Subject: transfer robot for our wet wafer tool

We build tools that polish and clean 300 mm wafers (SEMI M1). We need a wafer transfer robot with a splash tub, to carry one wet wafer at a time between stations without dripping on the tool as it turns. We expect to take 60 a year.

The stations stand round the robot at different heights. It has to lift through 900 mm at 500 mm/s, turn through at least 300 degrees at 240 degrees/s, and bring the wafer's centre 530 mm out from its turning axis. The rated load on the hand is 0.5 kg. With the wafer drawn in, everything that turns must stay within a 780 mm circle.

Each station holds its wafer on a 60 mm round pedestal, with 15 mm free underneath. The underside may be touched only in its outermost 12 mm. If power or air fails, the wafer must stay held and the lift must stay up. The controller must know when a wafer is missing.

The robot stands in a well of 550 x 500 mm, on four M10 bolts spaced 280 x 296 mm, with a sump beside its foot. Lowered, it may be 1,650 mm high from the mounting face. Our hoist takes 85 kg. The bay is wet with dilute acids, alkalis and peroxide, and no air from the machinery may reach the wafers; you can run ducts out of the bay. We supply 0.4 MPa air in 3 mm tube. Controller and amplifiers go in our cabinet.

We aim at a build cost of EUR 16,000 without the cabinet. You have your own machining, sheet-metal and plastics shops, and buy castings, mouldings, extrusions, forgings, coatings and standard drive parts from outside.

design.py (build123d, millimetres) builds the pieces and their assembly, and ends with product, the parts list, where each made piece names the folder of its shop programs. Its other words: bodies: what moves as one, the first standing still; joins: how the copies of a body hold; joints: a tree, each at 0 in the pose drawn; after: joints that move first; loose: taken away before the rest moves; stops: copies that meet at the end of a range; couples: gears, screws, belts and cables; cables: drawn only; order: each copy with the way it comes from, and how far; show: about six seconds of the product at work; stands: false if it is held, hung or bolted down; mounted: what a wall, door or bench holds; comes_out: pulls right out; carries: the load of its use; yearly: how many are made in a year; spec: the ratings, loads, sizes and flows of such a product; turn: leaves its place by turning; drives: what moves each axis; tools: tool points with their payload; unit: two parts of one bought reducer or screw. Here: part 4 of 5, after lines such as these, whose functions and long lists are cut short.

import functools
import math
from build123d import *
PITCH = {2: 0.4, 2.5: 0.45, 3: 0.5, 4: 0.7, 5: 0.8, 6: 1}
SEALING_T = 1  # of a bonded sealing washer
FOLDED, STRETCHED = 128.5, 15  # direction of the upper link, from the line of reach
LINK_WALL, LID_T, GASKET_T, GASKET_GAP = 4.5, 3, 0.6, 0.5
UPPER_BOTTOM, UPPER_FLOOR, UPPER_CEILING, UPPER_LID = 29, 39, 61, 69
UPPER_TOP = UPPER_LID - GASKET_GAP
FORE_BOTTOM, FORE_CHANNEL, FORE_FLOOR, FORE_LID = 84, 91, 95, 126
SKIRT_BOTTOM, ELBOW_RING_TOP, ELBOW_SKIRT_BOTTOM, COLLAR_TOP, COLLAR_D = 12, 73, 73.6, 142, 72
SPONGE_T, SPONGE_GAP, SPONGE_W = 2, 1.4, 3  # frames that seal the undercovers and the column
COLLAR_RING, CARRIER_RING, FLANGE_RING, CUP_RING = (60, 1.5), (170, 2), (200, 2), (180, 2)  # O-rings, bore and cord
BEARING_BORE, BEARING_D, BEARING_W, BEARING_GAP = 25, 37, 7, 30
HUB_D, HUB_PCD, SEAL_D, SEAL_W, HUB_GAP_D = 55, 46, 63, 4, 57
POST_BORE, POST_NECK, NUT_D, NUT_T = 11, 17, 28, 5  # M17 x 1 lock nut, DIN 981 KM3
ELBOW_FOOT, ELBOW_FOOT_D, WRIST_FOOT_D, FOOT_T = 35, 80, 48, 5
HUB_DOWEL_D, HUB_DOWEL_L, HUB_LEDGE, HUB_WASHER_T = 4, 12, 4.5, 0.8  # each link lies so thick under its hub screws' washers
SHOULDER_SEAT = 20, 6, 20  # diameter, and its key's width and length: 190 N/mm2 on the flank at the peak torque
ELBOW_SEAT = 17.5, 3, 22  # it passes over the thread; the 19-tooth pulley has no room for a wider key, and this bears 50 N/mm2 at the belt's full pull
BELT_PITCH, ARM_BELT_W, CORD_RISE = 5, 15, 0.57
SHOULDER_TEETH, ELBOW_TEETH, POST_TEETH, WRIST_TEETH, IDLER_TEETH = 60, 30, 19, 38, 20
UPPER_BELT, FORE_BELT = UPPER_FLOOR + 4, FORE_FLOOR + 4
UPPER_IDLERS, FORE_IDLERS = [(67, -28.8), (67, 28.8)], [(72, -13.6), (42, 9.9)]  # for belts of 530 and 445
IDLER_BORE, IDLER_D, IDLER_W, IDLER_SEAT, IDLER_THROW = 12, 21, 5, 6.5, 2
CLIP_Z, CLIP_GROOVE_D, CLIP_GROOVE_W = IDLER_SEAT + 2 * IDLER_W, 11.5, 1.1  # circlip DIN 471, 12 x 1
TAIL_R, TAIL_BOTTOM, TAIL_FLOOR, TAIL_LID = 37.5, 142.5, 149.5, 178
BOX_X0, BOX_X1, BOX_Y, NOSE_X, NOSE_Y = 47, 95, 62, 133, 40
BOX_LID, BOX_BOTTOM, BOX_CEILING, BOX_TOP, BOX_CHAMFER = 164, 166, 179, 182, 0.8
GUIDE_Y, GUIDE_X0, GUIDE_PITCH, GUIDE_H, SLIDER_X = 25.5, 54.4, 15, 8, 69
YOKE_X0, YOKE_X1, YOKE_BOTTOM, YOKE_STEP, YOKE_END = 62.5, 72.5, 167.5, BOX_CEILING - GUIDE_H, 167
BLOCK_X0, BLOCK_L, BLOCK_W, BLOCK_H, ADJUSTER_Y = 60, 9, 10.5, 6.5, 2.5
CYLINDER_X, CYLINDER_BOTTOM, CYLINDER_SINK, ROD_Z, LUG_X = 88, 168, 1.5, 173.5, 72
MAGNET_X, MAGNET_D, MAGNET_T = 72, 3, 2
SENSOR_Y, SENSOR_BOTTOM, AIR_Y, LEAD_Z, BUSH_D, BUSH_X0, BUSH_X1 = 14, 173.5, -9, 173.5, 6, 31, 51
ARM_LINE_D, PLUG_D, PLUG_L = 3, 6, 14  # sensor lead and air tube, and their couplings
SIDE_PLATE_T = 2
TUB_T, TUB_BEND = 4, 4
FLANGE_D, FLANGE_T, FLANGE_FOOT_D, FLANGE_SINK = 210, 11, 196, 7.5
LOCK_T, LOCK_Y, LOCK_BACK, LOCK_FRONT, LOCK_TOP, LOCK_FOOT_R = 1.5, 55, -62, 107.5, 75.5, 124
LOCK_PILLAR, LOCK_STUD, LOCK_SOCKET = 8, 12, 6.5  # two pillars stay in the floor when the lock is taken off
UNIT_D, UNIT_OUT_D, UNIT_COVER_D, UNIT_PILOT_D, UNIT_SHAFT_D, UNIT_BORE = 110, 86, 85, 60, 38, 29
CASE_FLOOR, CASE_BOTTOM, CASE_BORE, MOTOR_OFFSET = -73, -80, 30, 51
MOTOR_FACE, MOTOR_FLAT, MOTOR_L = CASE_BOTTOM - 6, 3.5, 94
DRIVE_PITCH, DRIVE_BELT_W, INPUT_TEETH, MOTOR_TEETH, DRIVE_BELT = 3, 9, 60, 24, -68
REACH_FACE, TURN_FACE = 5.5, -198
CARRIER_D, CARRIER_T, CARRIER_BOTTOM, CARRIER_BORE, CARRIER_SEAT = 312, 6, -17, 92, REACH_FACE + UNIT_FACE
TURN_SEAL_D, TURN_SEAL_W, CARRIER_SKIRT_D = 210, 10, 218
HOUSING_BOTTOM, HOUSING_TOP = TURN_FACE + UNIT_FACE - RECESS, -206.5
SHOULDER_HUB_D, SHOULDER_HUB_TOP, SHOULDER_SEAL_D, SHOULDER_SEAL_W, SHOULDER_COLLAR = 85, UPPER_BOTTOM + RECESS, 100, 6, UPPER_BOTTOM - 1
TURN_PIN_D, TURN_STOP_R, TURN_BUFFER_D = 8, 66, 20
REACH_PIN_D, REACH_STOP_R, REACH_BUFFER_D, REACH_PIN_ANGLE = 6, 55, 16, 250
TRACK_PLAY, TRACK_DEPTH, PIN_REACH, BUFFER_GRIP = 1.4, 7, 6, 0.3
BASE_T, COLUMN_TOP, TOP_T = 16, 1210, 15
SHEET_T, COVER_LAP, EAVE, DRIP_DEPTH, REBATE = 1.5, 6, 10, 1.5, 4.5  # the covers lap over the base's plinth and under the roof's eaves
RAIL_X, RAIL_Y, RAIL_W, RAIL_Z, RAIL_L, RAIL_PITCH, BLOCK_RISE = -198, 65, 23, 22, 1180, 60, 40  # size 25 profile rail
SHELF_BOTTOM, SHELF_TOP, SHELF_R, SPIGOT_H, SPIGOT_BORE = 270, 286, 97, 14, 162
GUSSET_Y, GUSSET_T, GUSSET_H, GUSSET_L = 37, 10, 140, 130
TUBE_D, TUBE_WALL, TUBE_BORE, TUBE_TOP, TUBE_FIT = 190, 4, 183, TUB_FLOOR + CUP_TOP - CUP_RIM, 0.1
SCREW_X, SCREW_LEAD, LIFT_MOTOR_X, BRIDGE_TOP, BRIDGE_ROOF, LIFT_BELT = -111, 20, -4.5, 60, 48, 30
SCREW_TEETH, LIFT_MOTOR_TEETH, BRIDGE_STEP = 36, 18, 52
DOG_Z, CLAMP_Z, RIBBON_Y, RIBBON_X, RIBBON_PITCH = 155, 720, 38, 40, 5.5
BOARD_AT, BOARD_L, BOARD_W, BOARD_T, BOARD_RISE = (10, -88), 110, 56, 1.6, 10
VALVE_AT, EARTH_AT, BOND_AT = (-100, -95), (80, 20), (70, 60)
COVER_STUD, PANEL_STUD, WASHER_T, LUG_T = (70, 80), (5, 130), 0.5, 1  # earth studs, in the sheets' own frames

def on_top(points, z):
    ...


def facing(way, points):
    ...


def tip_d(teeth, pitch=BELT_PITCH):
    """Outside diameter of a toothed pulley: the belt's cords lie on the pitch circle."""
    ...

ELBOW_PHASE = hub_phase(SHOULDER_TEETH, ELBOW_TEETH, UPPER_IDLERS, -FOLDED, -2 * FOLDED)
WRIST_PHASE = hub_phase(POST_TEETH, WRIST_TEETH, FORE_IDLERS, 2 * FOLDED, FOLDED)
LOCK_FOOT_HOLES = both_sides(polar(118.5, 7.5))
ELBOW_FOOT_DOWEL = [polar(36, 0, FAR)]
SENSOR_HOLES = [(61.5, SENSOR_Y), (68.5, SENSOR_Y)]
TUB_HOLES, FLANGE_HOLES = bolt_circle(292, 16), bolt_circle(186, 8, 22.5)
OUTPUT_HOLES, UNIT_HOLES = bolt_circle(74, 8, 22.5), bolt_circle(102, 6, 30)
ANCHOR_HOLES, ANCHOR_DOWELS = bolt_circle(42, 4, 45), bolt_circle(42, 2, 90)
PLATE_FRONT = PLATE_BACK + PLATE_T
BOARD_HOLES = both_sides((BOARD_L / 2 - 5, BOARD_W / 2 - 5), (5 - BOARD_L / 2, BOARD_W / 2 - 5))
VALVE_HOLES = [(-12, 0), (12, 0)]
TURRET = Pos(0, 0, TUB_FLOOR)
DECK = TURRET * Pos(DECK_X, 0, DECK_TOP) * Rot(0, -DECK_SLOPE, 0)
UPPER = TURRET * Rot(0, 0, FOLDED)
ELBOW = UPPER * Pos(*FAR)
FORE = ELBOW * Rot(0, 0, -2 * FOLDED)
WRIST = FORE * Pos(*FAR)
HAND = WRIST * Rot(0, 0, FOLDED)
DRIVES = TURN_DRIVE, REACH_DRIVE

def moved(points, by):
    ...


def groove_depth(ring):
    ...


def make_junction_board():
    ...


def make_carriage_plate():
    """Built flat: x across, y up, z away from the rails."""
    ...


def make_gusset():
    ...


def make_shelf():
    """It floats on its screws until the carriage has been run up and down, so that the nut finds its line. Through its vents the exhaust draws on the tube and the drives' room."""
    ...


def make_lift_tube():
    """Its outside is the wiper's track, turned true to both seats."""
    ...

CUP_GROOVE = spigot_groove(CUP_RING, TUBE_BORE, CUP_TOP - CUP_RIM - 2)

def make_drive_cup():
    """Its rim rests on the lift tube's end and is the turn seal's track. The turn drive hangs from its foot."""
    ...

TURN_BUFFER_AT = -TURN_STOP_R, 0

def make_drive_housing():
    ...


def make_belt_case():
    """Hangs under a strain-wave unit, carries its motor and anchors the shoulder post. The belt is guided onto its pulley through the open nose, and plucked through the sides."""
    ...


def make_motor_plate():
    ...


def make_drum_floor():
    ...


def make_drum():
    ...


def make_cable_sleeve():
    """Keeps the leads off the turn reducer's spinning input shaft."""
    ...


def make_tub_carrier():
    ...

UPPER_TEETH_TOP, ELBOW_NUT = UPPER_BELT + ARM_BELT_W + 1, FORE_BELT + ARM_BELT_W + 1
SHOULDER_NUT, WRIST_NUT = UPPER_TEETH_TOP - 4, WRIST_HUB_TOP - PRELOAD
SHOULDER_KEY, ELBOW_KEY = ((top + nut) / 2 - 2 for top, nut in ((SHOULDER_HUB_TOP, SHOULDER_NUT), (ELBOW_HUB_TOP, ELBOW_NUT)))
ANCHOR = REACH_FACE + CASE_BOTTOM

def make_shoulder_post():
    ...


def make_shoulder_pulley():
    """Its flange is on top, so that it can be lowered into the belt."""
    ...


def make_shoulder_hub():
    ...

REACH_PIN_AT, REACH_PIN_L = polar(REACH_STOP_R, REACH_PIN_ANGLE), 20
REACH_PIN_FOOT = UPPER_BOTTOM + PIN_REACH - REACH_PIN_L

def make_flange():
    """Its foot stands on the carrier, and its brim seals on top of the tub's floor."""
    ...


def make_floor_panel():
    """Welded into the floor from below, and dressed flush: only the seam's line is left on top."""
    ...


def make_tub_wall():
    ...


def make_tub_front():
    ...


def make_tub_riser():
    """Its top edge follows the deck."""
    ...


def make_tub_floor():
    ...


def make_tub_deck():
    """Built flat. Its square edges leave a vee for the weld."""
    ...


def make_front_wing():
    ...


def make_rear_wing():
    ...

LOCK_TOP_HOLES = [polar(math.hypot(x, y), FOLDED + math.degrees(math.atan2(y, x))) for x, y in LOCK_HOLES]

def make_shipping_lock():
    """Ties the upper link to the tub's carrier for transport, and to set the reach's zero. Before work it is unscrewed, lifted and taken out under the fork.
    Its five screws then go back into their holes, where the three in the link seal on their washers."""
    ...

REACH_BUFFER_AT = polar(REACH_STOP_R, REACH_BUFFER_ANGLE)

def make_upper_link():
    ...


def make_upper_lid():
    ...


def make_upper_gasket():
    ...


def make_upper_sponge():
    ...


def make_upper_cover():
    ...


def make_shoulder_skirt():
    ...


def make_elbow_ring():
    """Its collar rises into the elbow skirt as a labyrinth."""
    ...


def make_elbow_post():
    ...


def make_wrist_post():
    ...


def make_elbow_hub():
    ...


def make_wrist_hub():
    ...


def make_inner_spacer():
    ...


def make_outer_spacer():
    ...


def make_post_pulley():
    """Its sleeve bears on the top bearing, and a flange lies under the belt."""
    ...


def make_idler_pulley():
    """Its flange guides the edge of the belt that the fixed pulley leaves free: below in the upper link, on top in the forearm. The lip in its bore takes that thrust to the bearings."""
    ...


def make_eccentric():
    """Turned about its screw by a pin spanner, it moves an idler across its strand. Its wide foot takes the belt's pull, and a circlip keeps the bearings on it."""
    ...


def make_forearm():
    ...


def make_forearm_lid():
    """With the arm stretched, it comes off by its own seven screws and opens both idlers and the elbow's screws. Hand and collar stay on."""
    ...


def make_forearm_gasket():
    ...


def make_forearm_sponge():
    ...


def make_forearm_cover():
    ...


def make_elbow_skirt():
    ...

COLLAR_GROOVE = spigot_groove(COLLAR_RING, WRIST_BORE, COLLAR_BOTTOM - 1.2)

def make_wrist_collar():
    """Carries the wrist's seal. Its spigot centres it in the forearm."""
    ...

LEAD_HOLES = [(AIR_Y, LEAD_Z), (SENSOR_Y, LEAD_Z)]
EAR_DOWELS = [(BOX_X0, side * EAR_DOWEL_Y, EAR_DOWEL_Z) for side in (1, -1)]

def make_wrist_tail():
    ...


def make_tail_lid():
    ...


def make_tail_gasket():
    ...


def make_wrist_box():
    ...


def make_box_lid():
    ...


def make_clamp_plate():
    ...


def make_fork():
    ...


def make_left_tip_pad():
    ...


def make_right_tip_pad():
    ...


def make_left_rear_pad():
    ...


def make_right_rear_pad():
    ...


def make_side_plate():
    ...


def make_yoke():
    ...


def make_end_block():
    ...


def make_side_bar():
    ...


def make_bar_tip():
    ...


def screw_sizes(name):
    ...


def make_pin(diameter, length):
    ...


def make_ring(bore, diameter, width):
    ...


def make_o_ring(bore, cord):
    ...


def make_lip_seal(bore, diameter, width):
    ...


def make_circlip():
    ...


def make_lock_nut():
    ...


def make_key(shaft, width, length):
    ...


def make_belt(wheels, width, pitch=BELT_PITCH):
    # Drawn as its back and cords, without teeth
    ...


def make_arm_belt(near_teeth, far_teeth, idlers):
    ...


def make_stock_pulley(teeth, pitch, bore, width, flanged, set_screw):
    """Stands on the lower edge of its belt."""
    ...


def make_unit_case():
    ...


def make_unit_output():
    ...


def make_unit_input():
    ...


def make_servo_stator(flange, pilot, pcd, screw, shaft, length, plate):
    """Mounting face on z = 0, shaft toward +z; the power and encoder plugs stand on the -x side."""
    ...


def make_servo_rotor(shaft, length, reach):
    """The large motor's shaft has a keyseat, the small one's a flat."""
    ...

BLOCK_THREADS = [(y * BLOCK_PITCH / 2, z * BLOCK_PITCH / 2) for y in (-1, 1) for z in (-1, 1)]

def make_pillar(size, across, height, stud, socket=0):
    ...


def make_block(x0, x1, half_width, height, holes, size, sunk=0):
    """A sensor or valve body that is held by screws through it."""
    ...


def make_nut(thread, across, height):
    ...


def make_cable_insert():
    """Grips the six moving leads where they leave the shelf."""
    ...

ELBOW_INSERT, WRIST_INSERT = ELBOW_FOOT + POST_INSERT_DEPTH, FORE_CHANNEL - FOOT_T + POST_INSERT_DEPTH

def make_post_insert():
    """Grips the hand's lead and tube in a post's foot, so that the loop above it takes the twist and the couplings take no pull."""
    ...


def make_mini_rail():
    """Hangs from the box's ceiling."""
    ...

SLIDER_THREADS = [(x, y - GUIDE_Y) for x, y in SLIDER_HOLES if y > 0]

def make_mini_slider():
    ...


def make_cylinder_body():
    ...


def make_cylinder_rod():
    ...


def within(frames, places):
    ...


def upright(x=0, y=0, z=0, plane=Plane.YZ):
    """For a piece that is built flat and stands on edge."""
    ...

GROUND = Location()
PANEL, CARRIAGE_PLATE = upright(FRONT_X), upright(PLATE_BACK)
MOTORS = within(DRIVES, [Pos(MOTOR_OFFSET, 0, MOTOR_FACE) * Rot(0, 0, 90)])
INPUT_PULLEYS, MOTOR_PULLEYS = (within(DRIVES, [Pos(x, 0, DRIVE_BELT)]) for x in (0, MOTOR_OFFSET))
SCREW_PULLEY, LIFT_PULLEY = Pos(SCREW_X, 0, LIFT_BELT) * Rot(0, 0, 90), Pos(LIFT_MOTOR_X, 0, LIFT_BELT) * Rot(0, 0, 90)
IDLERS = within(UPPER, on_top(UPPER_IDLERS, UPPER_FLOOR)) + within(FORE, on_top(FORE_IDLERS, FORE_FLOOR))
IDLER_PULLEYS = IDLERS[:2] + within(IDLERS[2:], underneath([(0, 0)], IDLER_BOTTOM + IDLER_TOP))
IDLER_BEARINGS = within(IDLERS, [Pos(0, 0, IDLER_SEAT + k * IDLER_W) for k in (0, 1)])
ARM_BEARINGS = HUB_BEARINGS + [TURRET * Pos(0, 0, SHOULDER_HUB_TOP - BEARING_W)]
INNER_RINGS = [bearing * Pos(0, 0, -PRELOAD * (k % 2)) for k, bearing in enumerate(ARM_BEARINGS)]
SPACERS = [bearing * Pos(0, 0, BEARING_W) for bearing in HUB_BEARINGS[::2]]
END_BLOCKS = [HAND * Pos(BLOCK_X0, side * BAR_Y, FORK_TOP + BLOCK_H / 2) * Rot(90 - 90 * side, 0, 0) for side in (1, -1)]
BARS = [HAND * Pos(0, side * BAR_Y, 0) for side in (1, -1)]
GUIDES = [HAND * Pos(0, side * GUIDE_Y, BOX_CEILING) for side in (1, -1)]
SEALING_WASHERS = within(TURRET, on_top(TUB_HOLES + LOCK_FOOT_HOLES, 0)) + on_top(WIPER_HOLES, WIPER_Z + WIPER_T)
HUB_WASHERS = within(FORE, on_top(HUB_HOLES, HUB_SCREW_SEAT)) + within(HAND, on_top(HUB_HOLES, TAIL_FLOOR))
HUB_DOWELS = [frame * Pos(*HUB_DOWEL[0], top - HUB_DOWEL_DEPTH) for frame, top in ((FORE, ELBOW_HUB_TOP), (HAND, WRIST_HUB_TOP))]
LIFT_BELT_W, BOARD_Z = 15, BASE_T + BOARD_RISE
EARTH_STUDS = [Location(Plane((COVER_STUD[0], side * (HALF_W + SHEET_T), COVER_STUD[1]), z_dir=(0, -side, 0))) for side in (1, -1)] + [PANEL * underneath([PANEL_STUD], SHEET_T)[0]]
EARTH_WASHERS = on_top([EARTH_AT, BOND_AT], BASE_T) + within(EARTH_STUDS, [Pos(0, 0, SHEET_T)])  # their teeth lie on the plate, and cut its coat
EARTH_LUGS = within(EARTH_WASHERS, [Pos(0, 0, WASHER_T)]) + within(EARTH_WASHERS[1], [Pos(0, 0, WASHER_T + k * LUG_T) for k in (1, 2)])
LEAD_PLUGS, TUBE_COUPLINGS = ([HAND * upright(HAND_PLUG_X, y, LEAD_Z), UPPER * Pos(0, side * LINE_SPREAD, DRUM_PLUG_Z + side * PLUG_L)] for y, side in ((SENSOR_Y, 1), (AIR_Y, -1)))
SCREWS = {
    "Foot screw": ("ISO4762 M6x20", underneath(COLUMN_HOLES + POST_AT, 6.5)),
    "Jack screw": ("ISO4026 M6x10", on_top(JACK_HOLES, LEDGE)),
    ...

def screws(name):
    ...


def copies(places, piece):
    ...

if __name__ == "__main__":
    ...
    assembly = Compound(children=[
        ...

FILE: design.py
        SCREW_PULLEY * make_stock_pulley(SCREW_TEETH, BELT_PITCH, 12, LIFT_BELT_W, False, 5),  # Screw pulley-1
        LIFT_PULLEY * make_stock_pulley(LIFT_MOTOR_TEETH, BELT_PITCH, 14, LIFT_BELT_W, True, 4),  # Lift pulley-1
        Pos(0, 0, LIFT_BELT) * make_belt([((SCREW_X, 0), tip_d(SCREW_TEETH) / 2), ((LIFT_MOTOR_X, 0), tip_d(LIFT_MOTOR_TEETH) / 2)], LIFT_BELT_W),  # Lift belt-1
        *copies(on_top(moved(BOARD_HOLES, BOARD_AT), BASE_T), make_pillar(3, 5.5, BOARD_RISE, 6, 6)),  # Board pillar
        Pos(*BOARD_AT, BOARD_Z) * make_junction_board(),  # Junction board-1
        Pos(*VALVE_AT, BASE_T) * make_block(-24, 24, 7.5, 19, VALVE_HOLES, 3),  # Grip valve-1
        *copies(EARTH_STUDS, make_pin(4, 12)),  # Earth stud
        *copies(EARTH_WASHERS, make_ring(4.3, 8, WASHER_T)),  # Earth washer
        *copies(EARTH_LUGS, make_ring(4.3, 9, LUG_T)),  # Earth lug
        *copies(within(EARTH_STUDS, [Pos(0, 0, SHEET_T + WASHER_T + LUG_T)]), make_nut(4, 7, 3.2)),  # Earth nut
        CARRIAGE_PLATE * make_carriage_plate(),  # Carriage plate-1
        *copies([upright(PLATE_FRONT, side * GUSSET_Y, SHELF_BOTTOM, Plane.XZ) for side in (1, -1)], make_gusset()),  # Gusset
        CARRIAGE_PLATE * Pos(0, DOG_Z, 0) * Rot(180, 0, 0) * make_pillar(6, 10, 45, 10),  # Sensor dog-1
        GROUND * make_shelf(),  # Shelf-1
        GROUND * make_cable_insert(),  # Cable insert-1
        GROUND * make_lift_tube(),  # Lift tube-1
        TURRET * make_drive_cup(),  # Drive cup-1
        TURRET * Pos(0, 0, sum(CUP_GROOVE[1:]) / 2) * make_o_ring(*CUP_RING),  # Cup ring-1
        TURRET * make_drive_housing(),  # Drive housing-1
        TURRET * Pos(*TURN_BUFFER_AT, HOUSING_TOP - TRACK_DEPTH) * make_pin(TURN_BUFFER_D + BUFFER_GRIP, TRACK_DEPTH),  # Turn buffer-1
        *copies(DRIVES, make_unit_case()),  # Reducer case
        *copies([TURRET * Pos(0, 0, TURN_FACE), UPPER * Pos(0, 0, REACH_FACE)], make_unit_output()),  # Reducer output
        *copies(DRIVES, make_unit_input()),  # Wave generator
        *copies(DRIVES, make_belt_case()),  # Belt case
        *copies(DRIVES, make_motor_plate()),  # Motor plate
        *copies(MOTORS, make_servo_stator(40, 30, 46, 4, 8, MOTOR_L, 5)),  # Servo stator
        *copies(MOTORS, make_servo_rotor(8, MOTOR_L, 25)),  # Servo rotor
        *copies(INPUT_PULLEYS, make_stock_pulley(INPUT_TEETH, DRIVE_PITCH, UNIT_SHAFT_D, DRIVE_BELT_W, True, 4)),  # Input pulley
        *copies(MOTOR_PULLEYS, make_stock_pulley(MOTOR_TEETH, DRIVE_PITCH, 8, DRIVE_BELT_W, False, 3)),  # Motor pulley
        *copies(INPUT_PULLEYS, make_belt([((0, 0), tip_d(INPUT_TEETH, DRIVE_PITCH) / 2), ((MOTOR_OFFSET, 0), tip_d(MOTOR_TEETH, DRIVE_PITCH) / 2)], DRIVE_BELT_W, DRIVE_PITCH)),  # Drive belt
        TURRET * make_drum_floor(),  # Drum floor-1
        TURRET * Pos(TURN_STOP_R, 0, HOUSING_TOP - PIN_REACH) * make_pin(TURN_PIN_D, 24),  # Turn stop pin-1
        TURRET * make_cable_sleeve(),  # Cable sleeve-1
        TURRET * make_drum(),  # Drum-1
        TURRET * make_tub_carrier(),  # Tub carrier-1
        TURRET * Pos(0, 0, -TUB_T - groove_depth(CARRIER_RING) / 2) * make_o_ring(*CARRIER_RING),  # Carrier ring-1
        TURRET * Pos(0, 0, CARRIER_BOTTOM) * Rot(180, 0, 0) * make_lip_seal(TUBE_D, TURN_SEAL_D, TURN_SEAL_W),  # Turn seal-1
        TURRET * make_shoulder_post(),  # Shoulder post-1
        *copies(within(TURRET, on_top(ANCHOR_DOWELS, ANCHOR - FOOT_T)), make_pin(4, 12)),  # Anchor dowel
        TURRET * make_shoulder_pulley(),  # Shoulder pulley-1
        TURRET * make_flange(),  # Flange-1
        TURRET * Pos(0, 0, groove_depth(FLANGE_RING) / 2) * make_o_ring(*FLANGE_RING),  # Flange ring-1
        *copies(within(TURRET, on_top(FLANGE_HOLES, FLANGE_T - FLANGE_SINK)), make_ring(5, 9, SEALING_T)),  # Flange washer
        *copies(SEALING_WASHERS, make_ring(4, 7, SEALING_T)),  # Sealing washer
        TURRET * Pos(*REACH_PIN_AT, REACH_PIN_FOOT) * make_pin(REACH_PIN_D, REACH_PIN_L),  # Reach stop pin-1
        TURRET * Pos(0, 0, SHOULDER_COLLAR - SHOULDER_SEAL_W) * make_lip_seal(SHOULDER_HUB_D, SHOULDER_SEAL_D, SHOULDER_SEAL_W),  # Shoulder seal-1
        TURRET * make_floor_panel(),  # Floor panel-1
        TURRET * make_tub_floor(),  # Tub floor-1
        TURRET * make_tub_wall(),  # Tub wall-1
        TURRET * make_tub_riser(),  # Tub riser-1
        DECK * make_tub_deck(),  # Tub deck-1
        TURRET * make_tub_front(),  # Tub front-1
        TURRET * make_front_wing(),  # Front wing-1
        TURRET * make_rear_wing(),  # Rear wing-1
        TURRET * make_shipping_lock(),  # Shipping lock-1
        *copies(within(TURRET, on_top(LOCK_TOP_HOLES, UPPER_LID + LID_T)), make_ring(3.4, 7, LOCK_TOP - LOCK_T - UPPER_LID - LID_T)),  # Lock spacer
        *copies(within(TURRET, on_top(LOCK_TOP_HOLES, LOCK_TOP)), make_ring(3, 6, SEALING_T)),  # Plug washer
        *copies(within(TURRET, on_top(LOCK_FOOT_HOLES, SEALING_T)), make_pillar(4, 7, LOCK_PILLAR, LOCK_STUD, LOCK_SOCKET)),  # Lock pillar
        UPPER * make_shoulder_hub(),  # Shoulder hub-1
        UPPER * make_upper_link(),  # Upper link-1
        UPPER * Pos(*REACH_BUFFER_AT, UPPER_BOTTOM) * make_pin(REACH_BUFFER_D + BUFFER_GRIP, TRACK_DEPTH),  # Reach buffer-1
        UPPER * make_shoulder_skirt(),  # Shoulder skirt-1
        UPPER * make_upper_cover(),  # Upper cover-1
        UPPER * Pos(0, 0, UPPER_BOTTOM - SPONGE_GAP) * make_upper_sponge(),  # Upper sponge-1
        UPPER * Pos(0, 0, UPPER_LID - GASKET_T) * make_upper_gasket(),  # Upper gasket-1
        UPPER * Pos(0, 0, UPPER_LID) * make_upper_lid(),  # Upper lid-1
        UPPER * Pos(0, 0, UPPER_BELT) * make_arm_belt(SHOULDER_TEETH, ELBOW_TEETH, UPPER_IDLERS),  # Upper belt-1
        ELBOW * make_elbow_post(),  # Elbow post-1
        ELBOW * make_post_pulley(),  # Post pulley-1
        ELBOW * make_elbow_ring(),  # Elbow ring-1
        *copies([ELBOW * Pos(0, 0, UPPER_TOP - SEAL_W), WRIST * Pos(0, 0, COLLAR_TOP - SEAL_W)], make_lip_seal(HUB_D, SEAL_D, SEAL_W)),  # Hub seal
        *copies(INNER_RINGS, make_ring(BEARING_BORE, 28.8, BEARING_W)),  # Arm bearing inner
        *copies(ARM_BEARINGS, make_ring(28.9, BEARING_D, BEARING_W)),  # Arm bearing outer
        *copies(SPACERS, make_inner_spacer()),  # Inner spacer
        *copies(SPACERS, make_outer_spacer()),  # Outer spacer
        TURRET * Pos(0, 0, SHOULDER_KEY) * make_key(*SHOULDER_SEAT),  # Shoulder key-1
        ELBOW * Pos(0, 0, ELBOW_KEY) * make_key(*ELBOW_SEAT),  # Key-1
        *copies([TURRET * Pos(0, 0, SHOULDER_NUT), ELBOW * Pos(0, 0, ELBOW_NUT), WRIST * Pos(0, 0, WRIST_NUT)], make_lock_nut()),  # Lock nut

        *copies([UPPER * Pos(*ELBOW_FOOT_DOWEL[0], ELBOW_FOOT + 1), *[HAND * upright(x - 5, y, z) for x, y, z in EAR_DOWELS]], make_pin(3, 10)),  # Dowel
        *copies(IDLERS, make_eccentric()),  # Eccentric
        *copies(IDLER_BEARINGS, make_ring(IDLER_BORE, 14.9, IDLER_W)),  # Idler inner
        *copies(IDLER_BEARINGS, make_ring(15, IDLER_D, IDLER_W)),  # Idler outer
        *copies(within(IDLERS, [Pos(0, 0, CLIP_Z + CLIP_GROOVE_W - 1)]), make_circlip()),  # Idler clip
        *copies(IDLER_PULLEYS, make_idler_pulley()),  # Idler pulley
        *copies(HUB_DOWELS, make_pin(HUB_DOWEL_D, HUB_DOWEL_L)),  # Hub dowel
        *copies(HUB_WASHERS, make_ring(4.3, 9, HUB_WASHER_T)),  # Hub washer
        FORE * Rot(0, 0, ELBOW_PHASE) * make_elbow_hub(),  # Elbow hub-1
        FORE * make_forearm(),  # Forearm-1
        FORE * make_elbow_skirt(),  # Elbow skirt-1
        FORE * make_forearm_cover(),  # Forearm cover-1
        FORE * Pos(0, 0, FORE_BOTTOM - SPONGE_GAP) * make_forearm_sponge(),  # Forearm sponge-1
        FORE * Pos(0, 0, FORE_LID - GASKET_T) * make_forearm_gasket(),  # Forearm gasket-1
        FORE * Pos(0, 0, FORE_LID) * make_forearm_lid(),  # Forearm lid-1
        FORE * Pos(0, 0, FORE_BELT) * make_arm_belt(POST_TEETH, WRIST_TEETH, FORE_IDLERS),  # Forearm belt-1
        WRIST * make_wrist_post(),  # Wrist post-1
        WRIST * make_wrist_collar(),  # Wrist collar-1
        WRIST * Pos(0, 0, sum(COLLAR_GROOVE[1:]) / 2) * make_o_ring(*COLLAR_RING),  # Collar ring-1
        HAND * Rot(0, 0, WRIST_PHASE) * make_wrist_hub(),  # Wrist hub-1
        HAND * make_wrist_tail(),  # Wrist tail-1
        HAND * Pos(0, 0, TAIL_LID - GASKET_T) * make_tail_gasket(),  # Tail gasket-1
        HAND * Pos(0, 0, TAIL_LID) * make_tail_lid(),  # Tail lid-1
        HAND * make_wrist_box(),  # Wrist box-1
        *copies([HAND * upright(BUSH_X0, y, z) for y, z in LEAD_HOLES], make_ring(ARM_LINE_D, BUSH_D + 0.4, BUSH_X1 - BUSH_X0)),  # Lead grommet
        *copies([ELBOW * Pos(0, 0, ELBOW_INSERT), WRIST * Pos(0, 0, WRIST_INSERT)], make_post_insert()),  # Post insert
        *copies(LEAD_PLUGS, make_ring(ARM_LINE_D, PLUG_D, PLUG_L)),  # Lead plug
        *copies(TUBE_COUPLINGS, make_ring(ARM_LINE_D, PLUG_D, PLUG_L)),  # Tube coupling
        HAND * make_box_lid(),  # Box lid-1
        *copies([HAND * upright(y=y, plane=Plane.XZ) for y in (BOX_Y + SIDE_PLATE_T, -BOX_Y)], make_side_plate()),  # Side plate
        HAND * make_fork(),  # Fork-1
        HAND * make_clamp_plate(),  # Clamp plate-1
        HAND * make_left_tip_pad(),  # Left tip pad-1
        HAND * make_right_tip_pad(),  # Right tip pad-1
        HAND * make_left_rear_pad(),  # Left rear pad-1
        HAND * make_right_rear_pad(),  # Right rear pad-1
        *copies(GUIDES, make_mini_rail()),  # Grip rail
        *copies(GUIDES, make_mini_slider()),  # Grip slider
        HAND * make_cylinder_body(),  # Grip cylinder-1
        HAND * upright(LUG_X, 0, ROD_Z) * make_cylinder_rod(),  # Grip rod-1
        HAND * Pos(0, SENSOR_Y, SENSOR_BOTTOM) * make_block(58, 76, 2.6, BOX_CEILING - SENSOR_BOTTOM, moved(SENSOR_HOLES, (0, -SENSOR_Y)), 2),  # Grip sensor-1
        HAND * make_yoke(),  # Yoke-1
        HAND * Pos(MAGNET_X, SENSOR_Y, YOKE_STEP - MAGNET_T) * make_pin(MAGNET_D, MAGNET_T),  # Magnet-1
        *copies(END_BLOCKS, make_end_block()),  # End block
        *copies(within(END_BLOCKS, facing((-1, 0, 0), [(0, ADJUSTER_Y, 0)])), make_nut(2, 4, 1)),  # Adjusting nut
        *copies(BARS, make_side_bar()),  # Side bar
        *copies(BARS, make_bar_tip()),  # Bar tip
        *screws("Foot screw"),  # Foot screw
        *screws("Jack screw"),  # Jack screw
        *screws("Head screw"),  # Head screw
        *screws("Rail screw"),  # Rail screw
        *screws("Limit screw"),  # Limit screw
        *screws("Bridge screw"),  # Bridge screw
        *screws("Support screw"),  # Support screw
        *screws("Lift motor screw"),  # Lift motor screw
        *screws("Lift plate screw"),  # Lift plate screw
        *screws("Screw pulley set screw"),  # Screw pulley set screw
        *screws("Lift pulley set screw"),  # Lift pulley set screw
        *screws("Wiper screw"),  # Wiper screw
        *screws("Clip screw"),  # Clip screw
        *screws("Cover screw"),  # Cover screw
        *screws("Panel screw"),  # Panel screw
        *screws("Hood screw"),  # Hood screw
        *screws("Trough screw"),  # Trough screw
        *screws("Fan screw"),  # Fan screw
        *screws("Intake screw"),  # Intake screw
        *screws("Ribbon screw"),  # Ribbon screw
        *screws("Board screw"),  # Board screw
        *screws("Valve screw"),  # Valve screw
        *screws("Earth screw"),  # Earth screw
        *screws("Bond screw"),  # Bond screw
        *screws("Block screw"),  # Block screw
        *screws("Gusset screw"),  # Gusset screw
        *screws("Shelf screw"),  # Shelf screw
        *screws("Shelf gusset screw"),  # Shelf gusset screw
        *screws("Ball nut screw"),  # Ball nut screw
        *screws("Tube foot screw"),  # Tube foot screw
        *screws("Tube head screw"),  # Tube head screw
        *screws("Cup screw"),  # Cup screw
        *screws("Unit screw"),  # Unit screw
        *screws("Motor screw"),  # Motor screw
        *screws("Motor plate screw"),  # Motor plate screw
        *screws("Input set screw"),  # Input set screw
        *screws("Motor set screw"),  # Motor set screw
        *screws("Turn output screw"),  # Turn output screw
        *screws("Sleeve screw"),  # Sleeve screw
        *screws("Drum foot screw"),  # Drum foot screw
        *screws("Drum head screw"),  # Drum head screw
        *screws("Anchor screw"),  # Anchor screw
        *screws("Tub screw"),  # Tub screw
        *screws("Flange screw"),  # Flange screw
        *screws("Lock foot screw"),  # Lock foot screw
        *screws("Lock top screw"),  # Lock top screw
        *screws("Reach output screw"),  # Reach output screw
        *screws("Shoulder skirt screw"),  # Shoulder skirt screw
        *screws("Elbow post screw"),  # Elbow post screw
        *screws("Upper cover screw"),  # Upper cover screw
        *screws("Elbow ring screw"),  # Elbow ring screw
        *screws("Upper lid screw"),  # Upper lid screw
        *screws("Idler screw"),  # Idler screw
        *screws("Elbow hub screw"),  # Elbow hub screw
        *screws("Elbow skirt screw"),  # Elbow skirt screw
        *screws("Wrist post screw"),  # Wrist post screw
        *screws("Forearm cover screw"),  # Forearm cover screw
        *screws("Collar screw"),  # Collar screw
        *screws("Forearm lid screw"),  # Forearm lid screw
        *screws("Wrist hub screw"),  # Wrist hub screw
        *screws("Tail lid screw"),  # Tail lid screw
        *screws("Ear screw"),  # Ear screw
        *screws("Guide screw"),  # Guide screw
        *screws("Cylinder screw"),  # Cylinder screw
        *screws("Sensor screw"),  # Sensor screw
        *screws("Side plate screw"),  # Side plate screw
        *screws("Box lid screw"),  # Box lid screw
        *screws("Clamp screw"),  # Clamp screw
        *screws("Pad screw"),  # Pad screw
        *screws("Yoke screw"),  # Yoke screw
        *screws("Bar screw"),  # Bar screw
        *screws("End block screw"),  # End block screw
        *screws("Bar tip screw"),  # Bar tip screw
        *screws("Adjusting screw"),  # Adjusting screw
    ])


# ---- Product
ALUMINIUM, STAINLESS, ACETAL = "aluminium 6061-T6", "stainless steel 303", "acetal (POM)"
BLACK, BRIGHT, WHITE, PALE, RED = "#1d1d1f paint", "aluminium", "#f4f4f6 plastic", "#dcdcdc plastic", "#c8281c paint"


def made(material, finish, *names):
    return {name: {"folder": name.lower().replace(" ", "_"), "material": material, "finish": finish} for name in names}


def bought(name, grams, finish="steel", material="steel", threads=(), **more):
    return {"bought": name, "grams": grams, "finish": finish, "material": material, **({"threads": list(threads)} if threads else {}), **more}


def thread(d, start, end, male=False, pitch=None):
    return {"male": male, "d": d, "pitch": pitch or PITCH[d], "from": list(start), "to": list(end)}


def stock_pulley(name, grams, teeth, pitch, bore, width, set_screw):
    return bought(name, grams, BRIGHT, "aluminium", [thread(set_screw, (0, tip_d(teeth, pitch) / 2, width / 2), (0, bore / 2, width / 2))])


def belt(name, grams):
    return bought(name, grams, "black rubber", "rubber")


REDUCER = "hollow strain wave reducer with crossed-roller bearing, size 25, 50:1"
SERVO = "AC servo motor 200 V 150 W with thermal protector and batteryless absolute encoder"
LIFT_SERVO = "AC servo motor 200 V 400 W with thermal protector, batteryless absolute encoder and 24 V brake of 1.6 N m"
GUIDE, MINI_GUIDE, BALL_SCREW = "linear guide size 25, rail 1180 with two blocks", "miniature linear guide size 7, stainless", "ball screw 20 x 20, 1190 long, with flange nut"
SUPPORT, CYLINDER = "fixed screw support unit 15 with angular-contact pair and lock nut", "flat air cylinder, oval piston 6 x 18, stroke 6, single-acting, 12 N return spring"
NECK_THREADS = {name: thread(POST_NECK, (0, 0, z + NUT_T + 0.5), (0, 0, z - 1), True, 1) for name, z in (("Shoulder post", SHOULDER_NUT), ("Elbow post", ELBOW_NUT), ("Wrist post", WRIST_NUT))}
BLACK_SCREWS = "Flange screw", "Upper lid screw", "Forearm lid screw", "Tail lid screw", "Ear screw", "Clamp screw", "Cylinder screw", "Side plate screw", "Box lid screw", "Pad screw", "Bar tip screw"

PIECES = {
    **made(ALUMINIUM, "#e6e6e2 paint", "Base plate"),
    **made(ALUMINIUM, BRIGHT, "Column", "Corner post", "Top plate", "Drive bridge", "Lift motor plate", "Carriage plate", "Gusset", "Shelf", "Lift tube", "Drive cup", "Drive housing",
           "Belt case", "Motor plate", "Drum floor", "Drum", "Tub carrier", "Shoulder hub", "Shoulder pulley", "Post pulley", "Elbow hub", "Wrist hub", "Idler pulley", "Yoke"),
    **made(ALUMINIUM, BLACK, "Flange", "Upper link", "Upper lid", "Forearm", "Forearm lid", "Wrist tail", "Tail lid", "Wrist box", "Box lid", "Clamp plate", "Side bar"),
    **made(ALUMINIUM, "#45474b paint", "Fork"),
    **made(ALUMINIUM, "#dcdcdc paint", "Wrist collar"),
    **made("aluminium 5052-H32", "#e6e6e2 paint", "Side cover", "Front panel", "Socket hood"),
    **made(STAINLESS, "stainless steel", "Shoulder post", "Elbow post", "Wrist post", "Inner spacer", "Outer spacer", "Eccentric", "End block"),
    **made("stainless steel 304", "stainless steel", "Side plate"),
    **made("steel DC01", RED, "Shipping lock"),
    **made("PP", WHITE, "Floor panel", "Tub floor", "Tub wall", "Tub riser", "Tub deck", "Tub front", "Front wing", "Rear wing", "Tray collar", "Tray floor", "Tray rim", "Down pipe"),
    **made(ALUMINIUM, "#dcdcdc paint", "Wiper ring"),
    **made("PP", PALE, "Shoulder skirt", "Upper cover", "Elbow ring", "Elbow skirt", "Forearm cover"),
    **made(ACETAL, PALE, "Ribbon clamp", "Ribbon trough", "Cable sleeve"),  # dry, inside the column
    **made("PPSU", "#55565a plastic", "Left tip pad", "Right tip pad", "Left rear pad", "Right rear pad", "Bar tip"),
    **made("rubber FKM", "black rubber", "Upper gasket", "Forearm gasket", "Tail gasket"),
    **made("foam", "black rubber", "Upper sponge", "Forearm sponge", "Side sponge", "Front sponge"),  # closed-cell EPDM
    **made("FR4", "green plastic", "Junction board"),
    # Screws and lock nuts are set with an anaerobic compound, which locks them and seals the through holes. Those in plastics are set dry.
    **{name: {"bought": size, "finish": "#2a2a2c paint" if name in BLACK_SCREWS else "stainless steel", "material": "stainless steel"} for name, (size, _) in SCREWS.items()},
    "Rail": bought(GUIDE, 3790),
    "Guide block": bought(GUIDE, 510, threads=[thread(6, (BLOCK_RISE, y, z), (BLOCK_RISE - 10, y, z)) for y, z in BLOCK_THREADS]),
    "Ball screw": bought(BALL_SCREW, 2700),
    "Ball nut": bought(BALL_SCREW, 350),
    "Support housing": bought(SUPPORT, 320, "blackened steel"),
    "Support ring": bought(SUPPORT, 80),
    "Lift stator": bought(LIFT_SERVO, 1660, "black paint"),
    "Lift rotor": bought(LIFT_SERVO, 140),
    "Servo stator": bought(SERVO, 600, "black paint"),
    "Servo rotor": bought(SERVO, 32),
    "Reducer case": bought(REDUCER, 750),
    "Reducer output": bought(REDUCER, 450, threads=[thread(4, (x, y, 0), (x, y, -13)) for x, y in OUTPUT_HOLES]),
    "Wave generator": bought(REDUCER, 240),
    "Screw pulley": stock_pulley("timing pulley HTD 5M, 36 teeth, bore 12", 100, SCREW_TEETH, BELT_PITCH, 12, LIFT_BELT_W, 5),
    "Lift pulley": stock_pulley("timing pulley HTD 5M, 18 teeth, bore 14", 20, LIFT_MOTOR_TEETH, BELT_PITCH, 14, LIFT_BELT_W, 4),
    "Input pulley": stock_pulley("timing pulley HTD 3M, 60 teeth, bore 38", 45, INPUT_TEETH, DRIVE_PITCH, UNIT_SHAFT_D, DRIVE_BELT_W, 4),
    "Motor pulley": stock_pulley("timing pulley HTD 3M, 24 teeth, bore 8", 9, MOTOR_TEETH, DRIVE_PITCH, 8, DRIVE_BELT_W, 3),
    "Lift belt": belt("timing belt HTD 350-5M-15", 20),
    "Drive belt": belt("timing belt HTD 234-3M-9", 6),
    "Upper belt": belt("timing belt HTD 530-5M-15, polyurethane with steel cords", 32),
    "Forearm belt": belt("timing belt HTD 445-5M-15, polyurethane with steel cords", 27),
    **{f"{name} {ring}": {"bought": f"BEARING {number}"} for name, number in (("Arm bearing", 6805), ("Idler", 6801), ("Top bearing", 6901)) for ring in ("inner", "outer")},
    "Wiper lip": bought("hat seal FKM 190x220x14 with stainless garter spring", 85, "#5a3a2a rubber", "rubber FKM"),
    "Turn seal": bought("rotary lip seal FKM 190x210x10 with stainless garter spring", 95, "#5a3a2a rubber", "rubber FKM"),
    "Shoulder seal": bought("rotary lip seal FKM 85x100x6", 20, "#5a3a2a rubber", "rubber FKM"),
    "Hub seal": bought("rotary lip seal FKM 55x63x4", 5, "#5a3a2a rubber", "rubber FKM"),
    "Lock nut": bought("bearing lock nut KM3, M17x1, stainless", 13, "stainless steel", "stainless steel", [thread(POST_NECK, (0, 0, 0), (0, 0, NUT_T), pitch=1)]),
    "Shoulder key": bought("parallel key DIN 6885 A 6x6x20", 5.3),
    "Key": bought("parallel key DIN 6885 A 3x3x22", 1.5),
    "Screw key": bought("parallel key DIN 6885 A 4x4x14", 1.7),
    "Motor key": bought("parallel key DIN 6885 A 5x5x14", 2.6),
    **{name: {"bought": f"ORING {bore}x{cord}", "material": "rubber FKM"}
       for name, (bore, cord) in (("Carrier ring", CARRIER_RING), ("Flange ring", FLANGE_RING), ("Cup ring", CUP_RING), ("Collar ring", COLLAR_RING))},
    **{name: bought(f"self-centring bonded sealing washer M{size}, stainless with FKM lip", grams, "stainless steel", "stainless steel")
       for name, size, grams in (("Plug washer", 3, 0.15), ("Sealing washer", 4, 0.2), ("Flange washer", 5, 0.3))},
    "Hub washer": {"bought": "ISO7089 M4", "finish": "stainless steel", "material": "stainless steel"},
    "Idler clip": bought("retaining clip DIN 471 12x1", 0.5, "blackened steel", "spring steel", flexible=True),
    "Magnet": {"bought": "MAGNET 3x2"},
    "Dowel": {"bought": "ISO2338 3x10"},
    "Hub dowel": {"bought": "ISO2338 4x12", "material": "stainless steel"},
    "Anchor dowel": {"bought": "ISO2338 4x12"},
    "Frame dowel": {"bought": "ISO2338 5x16"},
    "Turn stop pin": bought("hardened dowel pin ISO 8734, 8 x 24", 9.4),
    "Reach stop pin": bought("hardened stainless dowel pin ISO 8734, 6 x 20", 4.4, "stainless steel", "stainless steel"),
    "Turn buffer": bought("urethane plug 20 x 7, 90 Shore A", 2.7, "#c8902a plastic", "rubber"),
    "Reach buffer": bought("urethane plug 16 x 7, 90 Shore A", 1.7, "#c8902a plastic", "rubber"),
    "Lock spacer": bought("spacer 3.4 x 7 x 2, steel", 0.5, RED),
    "Lock pillar": bought("hexagon spacer M4 x 8 with a 12 mm stud, stainless", 3.2, "stainless steel", "stainless steel",
                          [thread(4, (0, 0, 0), (0, 0, -LOCK_STUD), True), thread(4, (0, 0, LOCK_PILLAR), (0, 0, LOCK_PILLAR - LOCK_SOCKET))]),
    "Buffer": bought("urethane buffer 20 x 15 on an M6 stud", 11, "#c8902a plastic", "steel", [thread(6, (0, 0, 0), (0, 0, -8), True)]),  # only its stud is steel
    "Sensor dog": bought("hexagon spacer M6 x 45, steel", 32, threads=[thread(6, (0, 0, 0), (0, 0, -10), True)]),
    "Board pillar": bought("hexagon spacer M3 x 10, brass", 2, "brass", "brass", [thread(3, (0, 0, 0), (0, 0, -6), True), thread(3, (0, 0, BOARD_RISE), (0, 0, BOARD_RISE - 6))]),
    "Limit sensor": bought("inductive proximity sensor 24 V, flat, NPN", 15, "#e0a020 plastic", "plastic"),
    "Grip sensor": bought("miniature magnetic position sensor 24 V with a taught switch window, NPN", 3, "#e0a020 plastic", "plastic"),
    "Grip valve": bought("solenoid valve 3/2, 24 V 1 W, for 3 mm tube", 35, "#d8d8d0 plastic", "plastic"),
    "Earth lug": bought("ring terminal M4", 0.4, "brass", "brass"),
    "Earth washer": bought("toothed lock washer DIN 6797 A4.3", 0.15),
    "Earth stud": {"bought": "STUD M4x12"},
    "Earth nut": {"bought": "ISO4032 M4"},
    "Fan nut": {"bought": "ISO4032 M4"},
    "Adjusting nut": {"bought": "ISO4035 M2", "finish": "stainless steel", "material": "stainless steel"},
    "Exhaust fan": bought("fan 80 x 38, 24 V 11 W, 38 l/s free, 275 Pa shut", 190, "black plastic", "plastic"),
    "Exhaust spigot": bought("80 mm duct spigot for an 80 mm fan, with flange gasket", 45, "#d8d8d0 plastic", "plastic"),
    "Intake filter": bought("dust filter with 140 x 140 flange and gasket, 40 Pa at 25 l/s, side inlet for 110 x 54 flat duct", 250, "#d8d8d0 plastic", "plastic"),
    "Pipe clip": bought("pipe clip for 20 mm pipe, PP", 7, "#d8d8d0 plastic", "PP"),
    "Cable insert": bought("slit cable entry insert for six leads, 14 x 40", 8, "black rubber", "rubber"),
    "Lead grommet": bought("slit FKM sleeve 6.4 x 3 x 20", 0.9, "black rubber", "rubber FKM"),
    "Post insert": bought("slit gland insert 11 x 10 for two 3 mm lines", 1, "black rubber", "rubber"),
    "Lead plug": bought("miniature keyed inline plug and socket, 3 poles", 1, "black plastic", "plastic"),
    "Tube coupling": bought("miniature push-in union for 3 mm tube", 1, "#d8d8d0 plastic", "plastic"),
    "Power socket": bought("circular socket M23, 12 poles, 250 V 10 A, IP67, M25 panel thread with seal", 70, "nickel", "brass", [thread(25, (0, 0, 0), (0, 0, -14), True, 1.5)]),
    "Signal socket": bought("circular socket, 26 poles, 60 V 3 A, IP67, M25 panel thread with seal", 70, "nickel", "brass", [thread(25, (0, 0, 0), (0, 0, -14), True, 1.5)]),
    "Air inlet": bought("bulkhead union M12 for 3 mm tube", 18, "nickel", "brass", [thread(12, (0, 0, 0), (0, 0, -14), True, 1)]),
    "Socket nut": bought("panel nut M25x1.5", 9, "nickel", "brass", [thread(25, (0, 0, 0), (0, 0, 4), pitch=1.5)]),
    "Inlet nut": bought("panel nut M12x1", 4, "nickel", "brass", [thread(12, (0, 0, 0), (0, 0, 4), pitch=1)]),
    "Grip rail": bought(MINI_GUIDE, 11, "stainless steel", "stainless steel"),
    "Grip slider": bought(MINI_GUIDE, 10, "stainless steel", "stainless steel", [thread(2, (x, y, -GUIDE_H), (x, y, 3.5 - GUIDE_H)) for x, y in SLIDER_THREADS]),
    "Grip cylinder": bought(CYLINDER, 26, BRIGHT, "aluminium"),
    "Grip rod": bought(CYLINDER, 4, "stainless steel", "stainless steel", [thread(3, (0, 0, 0), (0, 0, -6), True)]),
}
for post, neck in NECK_THREADS.items():
    PIECES[post]["threads"] = [neck]

COUNT = {**{name: len(places) for name, (_, places) in SCREWS.items()}, "Guide block": 4, "Board pillar": 4, "Fan nut": 8, "Lock spacer": 3, "Plug washer": 3, "Flange washer": len(FLANGE_HOLES),
         **dict.fromkeys(("Corner post", "Side cover", "Ribbon clamp", "Socket nut", "Rail", "Limit sensor", "Gusset", "Anchor dowel", "Lock pillar", "Tray rim", "Lead grommet", "Side plate",
                          "Grip rail", "Grip slider", "End block", "Adjusting nut", "Side bar", "Bar tip"), 2)}


def named(text):
    """Copies from a list such as "Drum, Key 2, Unit screw 1-6"; a bare name means all its copies."""
    found = []
    for item in text.split(", "):
        name, _, numbers = item.rpartition(" ")
        if not numbers[0].isdigit():
            name, numbers = item, f"1-{COUNT.get(item, 1)}"
        ends = [int(n) for n in numbers.split("-")]
        found += [f"{name}-{n}" for n in range(ends[0], ends[-1] + 1)]
    return found


def point(frame, x=0, y=0, z=0):
    return [round(v, 3) for v in (frame * Pos(x, y, z)).position]


def heading(frame, way):
    return [round(b - a, 5) for a, b in zip(frame.position, (frame * Pos(*way)).position)]


UP, DOWN, FRONT, BACK, LEFT, RIGHT = (0, 0, 1), (0, 0, -1), (1, 0, 0), (-1, 0, 0), (0, 1, 0), (0, -1, 0)


def put(text, way=None, travel=60, **more):
    return [{"put": [text] if text[0] == "@" else named(text), **({"from": list(way), "travel": travel} if way else {}), **more}]


def drive(text):
    """Screws go in along their own axes, one step for each direction."""
    steps = {}
    for copy in named(text):
        name, _, number = copy.rpartition("-")
        size, places = SCREWS[name]
        steps.setdefault((tuple(heading(places[int(number) - 1], UP)), screw_sizes(size)[2] + 12), []).append(copy)
    return [{"put": some, "from": list(way), "travel": travel} for (way, travel), some in steps.items()]


def group(name, *steps):
    return [{"group": name, "steps": sum(steps, [])}]


def drive_unit(k, seat):
    return [group(f"motor {k}", put(f"Servo stator {k}, Servo rotor {k}"), put(f"Motor plate {k}", UP), drive(f"Motor screw {4 * k - 3}-{4 * k}"), put(f"Motor pulley {k}", UP), drive(f"Motor set screw {k}")),
            put(seat), put(f"Reducer case {k}, Reducer output {k}, Wave generator {k}", DOWN), put(f"Input pulley {k}", DOWN), drive(f"Input set screw {k}"),
            put(f"Drive belt {k}", in_place="threaded"), put(f"Belt case {k}", DOWN), drive(f"Unit screw {6 * k - 5}-{6 * k}"), put(f"@motor {k}", DOWN), drive(f"Motor plate screw {2 * k - 1}-{2 * k}")]


def bearing(name, k):
    return f"{name} inner {k}, {name} outer {k}"


def hub_steps(hub, k):
    return group(hub, put(hub), put(bearing("Arm bearing", 2 * k - 1), UP), put(f"Outer spacer {k}", UP), put(f"Inner spacer {k}", UP), put(bearing("Arm bearing", 2 * k), UP), put(f"Hub dowel {k}", UP))


def idler_steps(k, lip_on_top):
    """The pulley is pressed on over the circlip, or lies under the bearings."""
    bearings, clip, pulley = put(bearing("Idler", 2 * k - 1), UP) + put(bearing("Idler", 2 * k), UP), put(f"Idler clip {k}", UP), f"Idler pulley {k}"
    steps = (put(f"Eccentric {k}"), bearings, clip, put(pulley, UP)) if lip_on_top else (put(pulley), bearings, put(f"Eccentric {k}", DOWN), clip)
    return group(f"idler {k}", *steps) + put(f"@idler {k}", UP)


def earth_steps(k, inside):
    return put(f"Earth stud {k}", [-v for v in inside]) + put(f"Earth washer {k + 2}", inside) + put(f"Earth lug {k + 2}", inside) + put(f"Earth nut {k}", inside)


def cover_steps(k, outside, inside):
    return group(f"cover {k}", put(f"Side cover {k}"), put(f"Side sponge {k}", inside), earth_steps(k, inside)) + put(f"@cover {k}", outside)


ORDER = sum([
    # column and lift
    put("Base plate"), drive("Jack screw"), group("dowelled column", put("Column"), put("Frame dowel 1-2", DOWN), put("Frame dowel 5-6", UP)),
    put("@dowelled column", UP), put("Corner post", UP), drive("Foot screw"), put("Rail", FRONT), drive("Rail screw"),
    put("Guide block", UP, COLUMN_TOP), put("Limit sensor", FRONT), drive("Limit screw"), put("Buffer 1", UP),
    put("Board pillar", UP), put("Junction board", UP), drive("Board screw"), put("Grip valve", UP), drive("Valve screw"),
    put("Earth washer 1-2", UP), put("Earth lug 1-2", UP), put("Earth lug 6", UP), put("Earth lug 7", UP), drive("Earth screw, Bond screw"),
    group("carriage", put("Carriage plate"), put("Gusset", FRONT), drive("Gusset screw"), put("Sensor dog", BACK)),
    put("@carriage", UP, COLUMN_TOP), drive("Block screw"),
    group("screw", put("Ball screw, Ball nut"), put("Shelf", UP, 1000), drive("Ball nut screw")),
    group("lift motor", put("Lift stator, Lift rotor"), put("Lift motor plate", DOWN), drive("Lift motor screw"), put("Motor key", LEFT, 10), put("Lift pulley", DOWN), drive("Lift pulley set screw")),
    group("lift drive", put("Drive bridge"), put("Support housing, Support ring", UP), drive("Support screw"), put("@screw", UP, 100), put("Screw key", path=[[0, 10, 0], [0, 0, -40]]),
          put("Screw pulley", DOWN), drive("Screw pulley set screw"), put("@lift motor", UP), put("Lift belt", in_place="threaded"), drive("Lift plate screw")),
    put("@lift drive", FRONT, 300), put("Frame dowel 3-4", DOWN), drive("Bridge screw, Shelf screw, Shelf gusset screw"),
    put("Cable insert", UP), put("Lift tube", UP, 1000), drive("Tube foot screw"),
    group("column head", put("Top plate"), put(bearing("Top bearing", 1), DOWN), put("Buffer 2", DOWN)), put("@column head", UP, 80), drive("Head screw"),
    group("tray", put("Tray collar"), put("Tray floor", UP), put("Tray rim 1", LEFT), put("Tray rim 2", RIGHT), put("Down pipe", DOWN)),
    put("Pipe clip", BACK), drive("Clip screw"), put("@tray", UP, TUBE_TOP), put("Wiper lip", UP), put("Wiper ring", UP), put("Sealing washer 19-24", UP), drive("Wiper screw"),
    # turn and reach drives; for service, all from here up lifts out of the tube on the leads' spare coil, once its six head screws are out
    group("drum", put("Drum floor"), put("Turn stop pin", DOWN), put("Cable sleeve", UP, 110), drive("Sleeve screw"), put("Drum", UP), drive("Drum foot screw")),
    group("turn drive", *drive_unit(1, "Drive housing"), put("Turn buffer", UP), put("@drum", UP, 100), drive("Turn output screw"), put("Drive cup", UP, 220), drive("Cup screw"), put("Cup ring", DOWN, 400)),
    put("@turn drive", UP, 400), drive("Tube head screw"),
    group("reach drive", *drive_unit(2, "Tub carrier"), put("Shoulder post", DOWN, 160), put("Anchor dowel", DOWN), drive("Anchor screw"), put("Lead plug 2, Tube coupling 2", FRONT), put("Turn seal", DOWN, 200)),
    put("@reach drive", UP, 200), drive("Drum head screw"),
    # tub
    group("tub", put("Tub floor"), put("Floor panel", DOWN), put("Tub wall", UP, 200), put("Tub riser", UP, 200), put("Tub deck", UP, 200), put("Tub front", FRONT), put("Front wing", (0.7, -0.7, 0)), put("Rear wing", RIGHT)),
    put("@tub", UP, 100), put("Sealing washer 1-18", UP), drive("Tub screw"), put("Lock pillar", UP),
    put("Carrier ring", UP, 200), put("Flange ring", UP, 200), put("Flange", UP, 200), put("Flange washer", UP), drive("Flange screw"),
    # upper link: its belt is laid in first; the post rises through the loop, and hub and pulley are lowered into it
    put("Shoulder hub", UP, 100), put("Shoulder seal", UP), put(bearing("Arm bearing", 5), UP), put("Shoulder key", FRONT, 20), put("Reach stop pin", UP), hub_steps("Elbow hub", 1),
    group("upper link", put("Upper link"), put("Dowel 1", DOWN), put("Reach buffer", DOWN), idler_steps(1, True), idler_steps(2, True), put("Upper belt", in_place="threaded"), put("Elbow post", DOWN, 100), drive("Elbow post screw"),
          put("Post insert 1", DOWN), put("@Elbow hub", UP, 100), put("Key", heading(ELBOW, FRONT)), put("Shoulder skirt", DOWN), drive("Shoulder skirt screw"), put("Upper sponge", DOWN), put("Upper cover", DOWN), drive("Upper cover screw")),
    put("@upper link", UP, 200), drive("Reach output screw"), put("Shoulder pulley", UP), put("Lock nut 1", UP), drive("Idler screw 1-2"),
    put("Hub seal 1", UP), put("Elbow ring", UP), drive("Elbow ring screw"), put("Upper gasket", UP), put("Upper lid", UP), drive("Upper lid screw"),
    group("lock", put("Shipping lock"), put("Lock spacer", DOWN)), put("@lock", UP, 130), put("Plug washer", UP), drive("Lock top screw, Lock foot screw"),
    # forearm: its belt is laid in first, and the wrist hub lowered into it. The finished arm is trimmed on its idlers, stretched and with the lids off
    group("forearm", put("Forearm"), put("Wrist post", DOWN, 80), drive("Wrist post screw"), put("Post insert 2", DOWN), put("Elbow skirt", DOWN), drive("Elbow skirt screw"),
          put("Forearm sponge", DOWN), put("Forearm cover", DOWN), drive("Forearm cover screw")),
    put("@forearm", UP, 130), put("Hub washer 1-6", UP), drive("Elbow hub screw"), put("Post pulley", UP), put("Lock nut 2", UP), put("Forearm belt", in_place="threaded"),
    hub_steps("Wrist hub", 2), put("@Wrist hub", UP, 100), put("Lock nut 3", UP), idler_steps(3, False), idler_steps(4, False), drive("Idler screw 3-4"),
    group("collar", put("Wrist collar"), put("Collar ring", DOWN)), put("@collar", UP), drive("Collar screw"), put("Hub seal 2", UP),
    put("Forearm gasket", UP), put("Forearm lid", UP, 80), drive("Forearm lid screw"),
    # hand
    group("yoke", put("Yoke"), put("Magnet", UP), put("Grip cylinder, Grip rod", FRONT)),
    group("bar 1", put("Side bar 1"), put("Bar tip 1", DOWN), drive("Bar tip screw 1-2")), group("bar 2", put("Side bar 2"), put("Bar tip 2", DOWN), drive("Bar tip screw 3-4")),
    group("fork", put("Fork"), put("Left tip pad, Right tip pad, Left rear pad, Right rear pad", UP), drive("Pad screw")),
    group("hand", put("Wrist box"), put("Side plate 1", LEFT), put("Side plate 2", RIGHT), drive("Side plate screw"), put("Grip rail", DOWN), drive("Guide screw"),
          put("Grip slider", DOWN), put("Grip sensor", DOWN), drive("Sensor screw"),
          put("@yoke", DOWN), drive("Yoke screw, Cylinder screw"), put("Box lid", DOWN), drive("Box lid screw"), put("End block", UP), drive("End block screw"),
          put("@bar 1", UP), put("@bar 2", UP), drive("Bar screw, Adjusting screw"), put("Adjusting nut", BACK, 10), put("@fork", UP), put("Clamp plate", UP), drive("Clamp screw"),
          put("Lead grommet, Dowel 2-3", BACK), put("Wrist tail", BACK), drive("Ear screw")),
    put("@hand", UP, 80), put("Hub washer 7-12", UP), drive("Wrist hub screw"), put("Lead plug 1, Tube coupling 1", UP), put("Tail gasket", UP), put("Tail lid", UP), drive("Tail lid screw"),
    # panel and covers
    group("panel", put("Front panel"), put("Front sponge", BACK), earth_steps(3, BACK), put("Ribbon clamp, Ribbon trough", BACK), drive("Ribbon screw, Trough screw"),
          put("Power socket, Signal socket, Air inlet, Exhaust spigot, Intake filter", FRONT), put("Socket nut, Inlet nut, Exhaust fan", BACK), drive("Fan screw, Intake screw"), put("Fan nut", BACK)),
    put("@panel", FRONT), drive("Panel screw"), put("Socket hood", FRONT), drive("Hood screw"), cover_steps(1, LEFT, RIGHT), cover_steps(2, RIGHT, LEFT), drive("Cover screw"),
], [])

LOCK_SCREWS = {f"lock screw {k}": screw for k, screw in enumerate(
    [(f"Lock foot screw {n}", "turret", at, 4) for n, at in enumerate(LOCK_FOOT_HOLES, 1)] + [(f"Lock top screw {n}, Plug washer {n}", "upper link", at, 3) for n, at in enumerate(LOCK_TOP_HOLES, 1)], 1)}
IDLER_LINKS = {"upper idler": "upper link", "second upper idler": "upper link", "forearm idler": "forearm", "second forearm idler": "forearm"}
BODIES = {
    "column": "Base plate",
    "ball screw": "Ball screw, Support ring, Screw key, Screw pulley, Screw pulley set screw, Top bearing inner",
    "lift rotor": "Lift rotor, Motor key, Lift pulley, Lift pulley set screw",
    "carriage": "Carriage plate, Guide block, Block screw, Gusset, Gusset screw, Sensor dog, Shelf, Shelf screw, Shelf gusset screw, Cable insert, Ball nut, Ball nut screw, Lift tube, Tube foot screw, Tube head screw, "
                "Drive cup, Cup ring, Cup screw, Drive housing, Turn buffer, Reducer case 1, Belt case 1, Unit screw 1-6, Servo stator 1, Motor screw 1-4, Motor plate 1, Motor plate screw 1-2, Drive belt 1",
    "turn input": "Wave generator 1, Input pulley 1, Input set screw 1",
    "turn rotor": "Servo rotor 1, Motor pulley 1, Motor set screw 1",
    "turret": "Drum floor, Reducer output 1, Turn output screw, Turn stop pin, Cable sleeve, Sleeve screw, Drum, Drum foot screw, Drum head screw, Tub carrier, Reducer case 2, Belt case 2, Unit screw 7-12, "
              "Servo stator 2, Motor screw 5-8, Motor plate 2, Motor plate screw 3-4, Drive belt 2, Shoulder post, Anchor screw, Anchor dowel, Arm bearing inner 5, Shoulder key, Shoulder pulley, Lock nut 1, Flange, Flange screw, "
              "Shoulder seal, Turn seal, Carrier ring, Flange ring, Flange washer, Sealing washer 1-18, Lock pillar, "
              "Reach stop pin, Floor panel, Tub floor, Tub wall, Tub riser, Tub deck, Tub front, Front wing, Rear wing, Tub screw, Lead plug 2, Tube coupling 2",
    "reach input": "Wave generator 2, Input pulley 2, Input set screw 2",
    "reach rotor": "Servo rotor 2, Motor pulley 2, Motor set screw 2",
    "shipping lock": "Shipping lock, Lock spacer",
    **{name: copy for name, (copy, *_) in LOCK_SCREWS.items()},
    "upper link": "Upper link, Reducer output 2, Shoulder hub, Arm bearing outer 5, Reach output screw, Shoulder skirt, Shoulder skirt screw, Upper sponge, Upper cover, Upper cover screw, Upper gasket, Upper lid, "
                  "Upper lid screw, Upper belt, Eccentric 1-2, Idler inner 1-4, Idler clip 1-2, Idler screw 1-2, Elbow post, Dowel 1, Elbow post screw, Arm bearing inner 1-2, Inner spacer 1, Key, Post pulley, Lock nut 2, "
                  "Hub seal 1, Elbow ring, Elbow ring screw, Reach buffer, Post insert 1",
    "forearm": "Forearm, Elbow hub, Arm bearing outer 1-2, Outer spacer 1, Hub dowel 1, Hub washer 1-6, Elbow hub screw, Elbow skirt, Elbow skirt screw, Forearm sponge, Forearm cover, Forearm cover screw, Forearm gasket, Forearm lid, "
               "Forearm lid screw, Forearm belt, Eccentric 3-4, Idler inner 5-8, Idler clip 3-4, Idler screw 3-4, Wrist post, Wrist post screw, Arm bearing inner 3-4, Inner spacer 2, Lock nut 3, Collar ring, Wrist collar, "
               "Collar screw, Hub seal 2, Post insert 2",
    **{name: f"Idler outer {2 * k - 1}-{2 * k}, Idler pulley {k}" for k, name in enumerate(IDLER_LINKS, 1)},
    "hand": "Wrist tail, Wrist hub, Arm bearing outer 3-4, Outer spacer 2, Dowel 2-3, Hub dowel 2, Hub washer 7-12, Wrist hub screw, Tail gasket, Tail lid, Tail lid screw, Ear screw, Lead grommet, Wrist box, Box lid, Box lid screw, Side plate, Side plate screw, "
            "Fork, Clamp plate, Clamp screw, Left tip pad, Right tip pad, Left rear pad, Right rear pad, Pad screw, Grip rail, Guide screw, Grip cylinder, Cylinder screw, Grip sensor, Sensor screw, Lead plug 1, Tube coupling 1",
    "pusher": "Yoke, Magnet, Grip slider, Yoke screw, Grip rod, End block, End block screw, Adjusting screw, Adjusting nut, Side bar, Bar screw, Bar tip, Bar tip screw",
}


def hinge(name, on, moves, frame, z=0, axis=UP, **more):
    return {"name": name, "type": "hinge", "on": on, "moves": moves, "at": point(frame, z=z), "axis": list(axis), **more}


def slide(name, on, moves, at, axis, limits, **more):
    return {"name": name, "type": "slide", "on": on, "moves": moves, "at": at, "axis": list(axis), "range": limits, **more}


def by_belt(follows, driver, wheels, belt_copy):
    return {"follows": follows, "drive": driver, "between": named(wheels), "belt": belt_copy}

REACH = FOLDED - STRETCHED
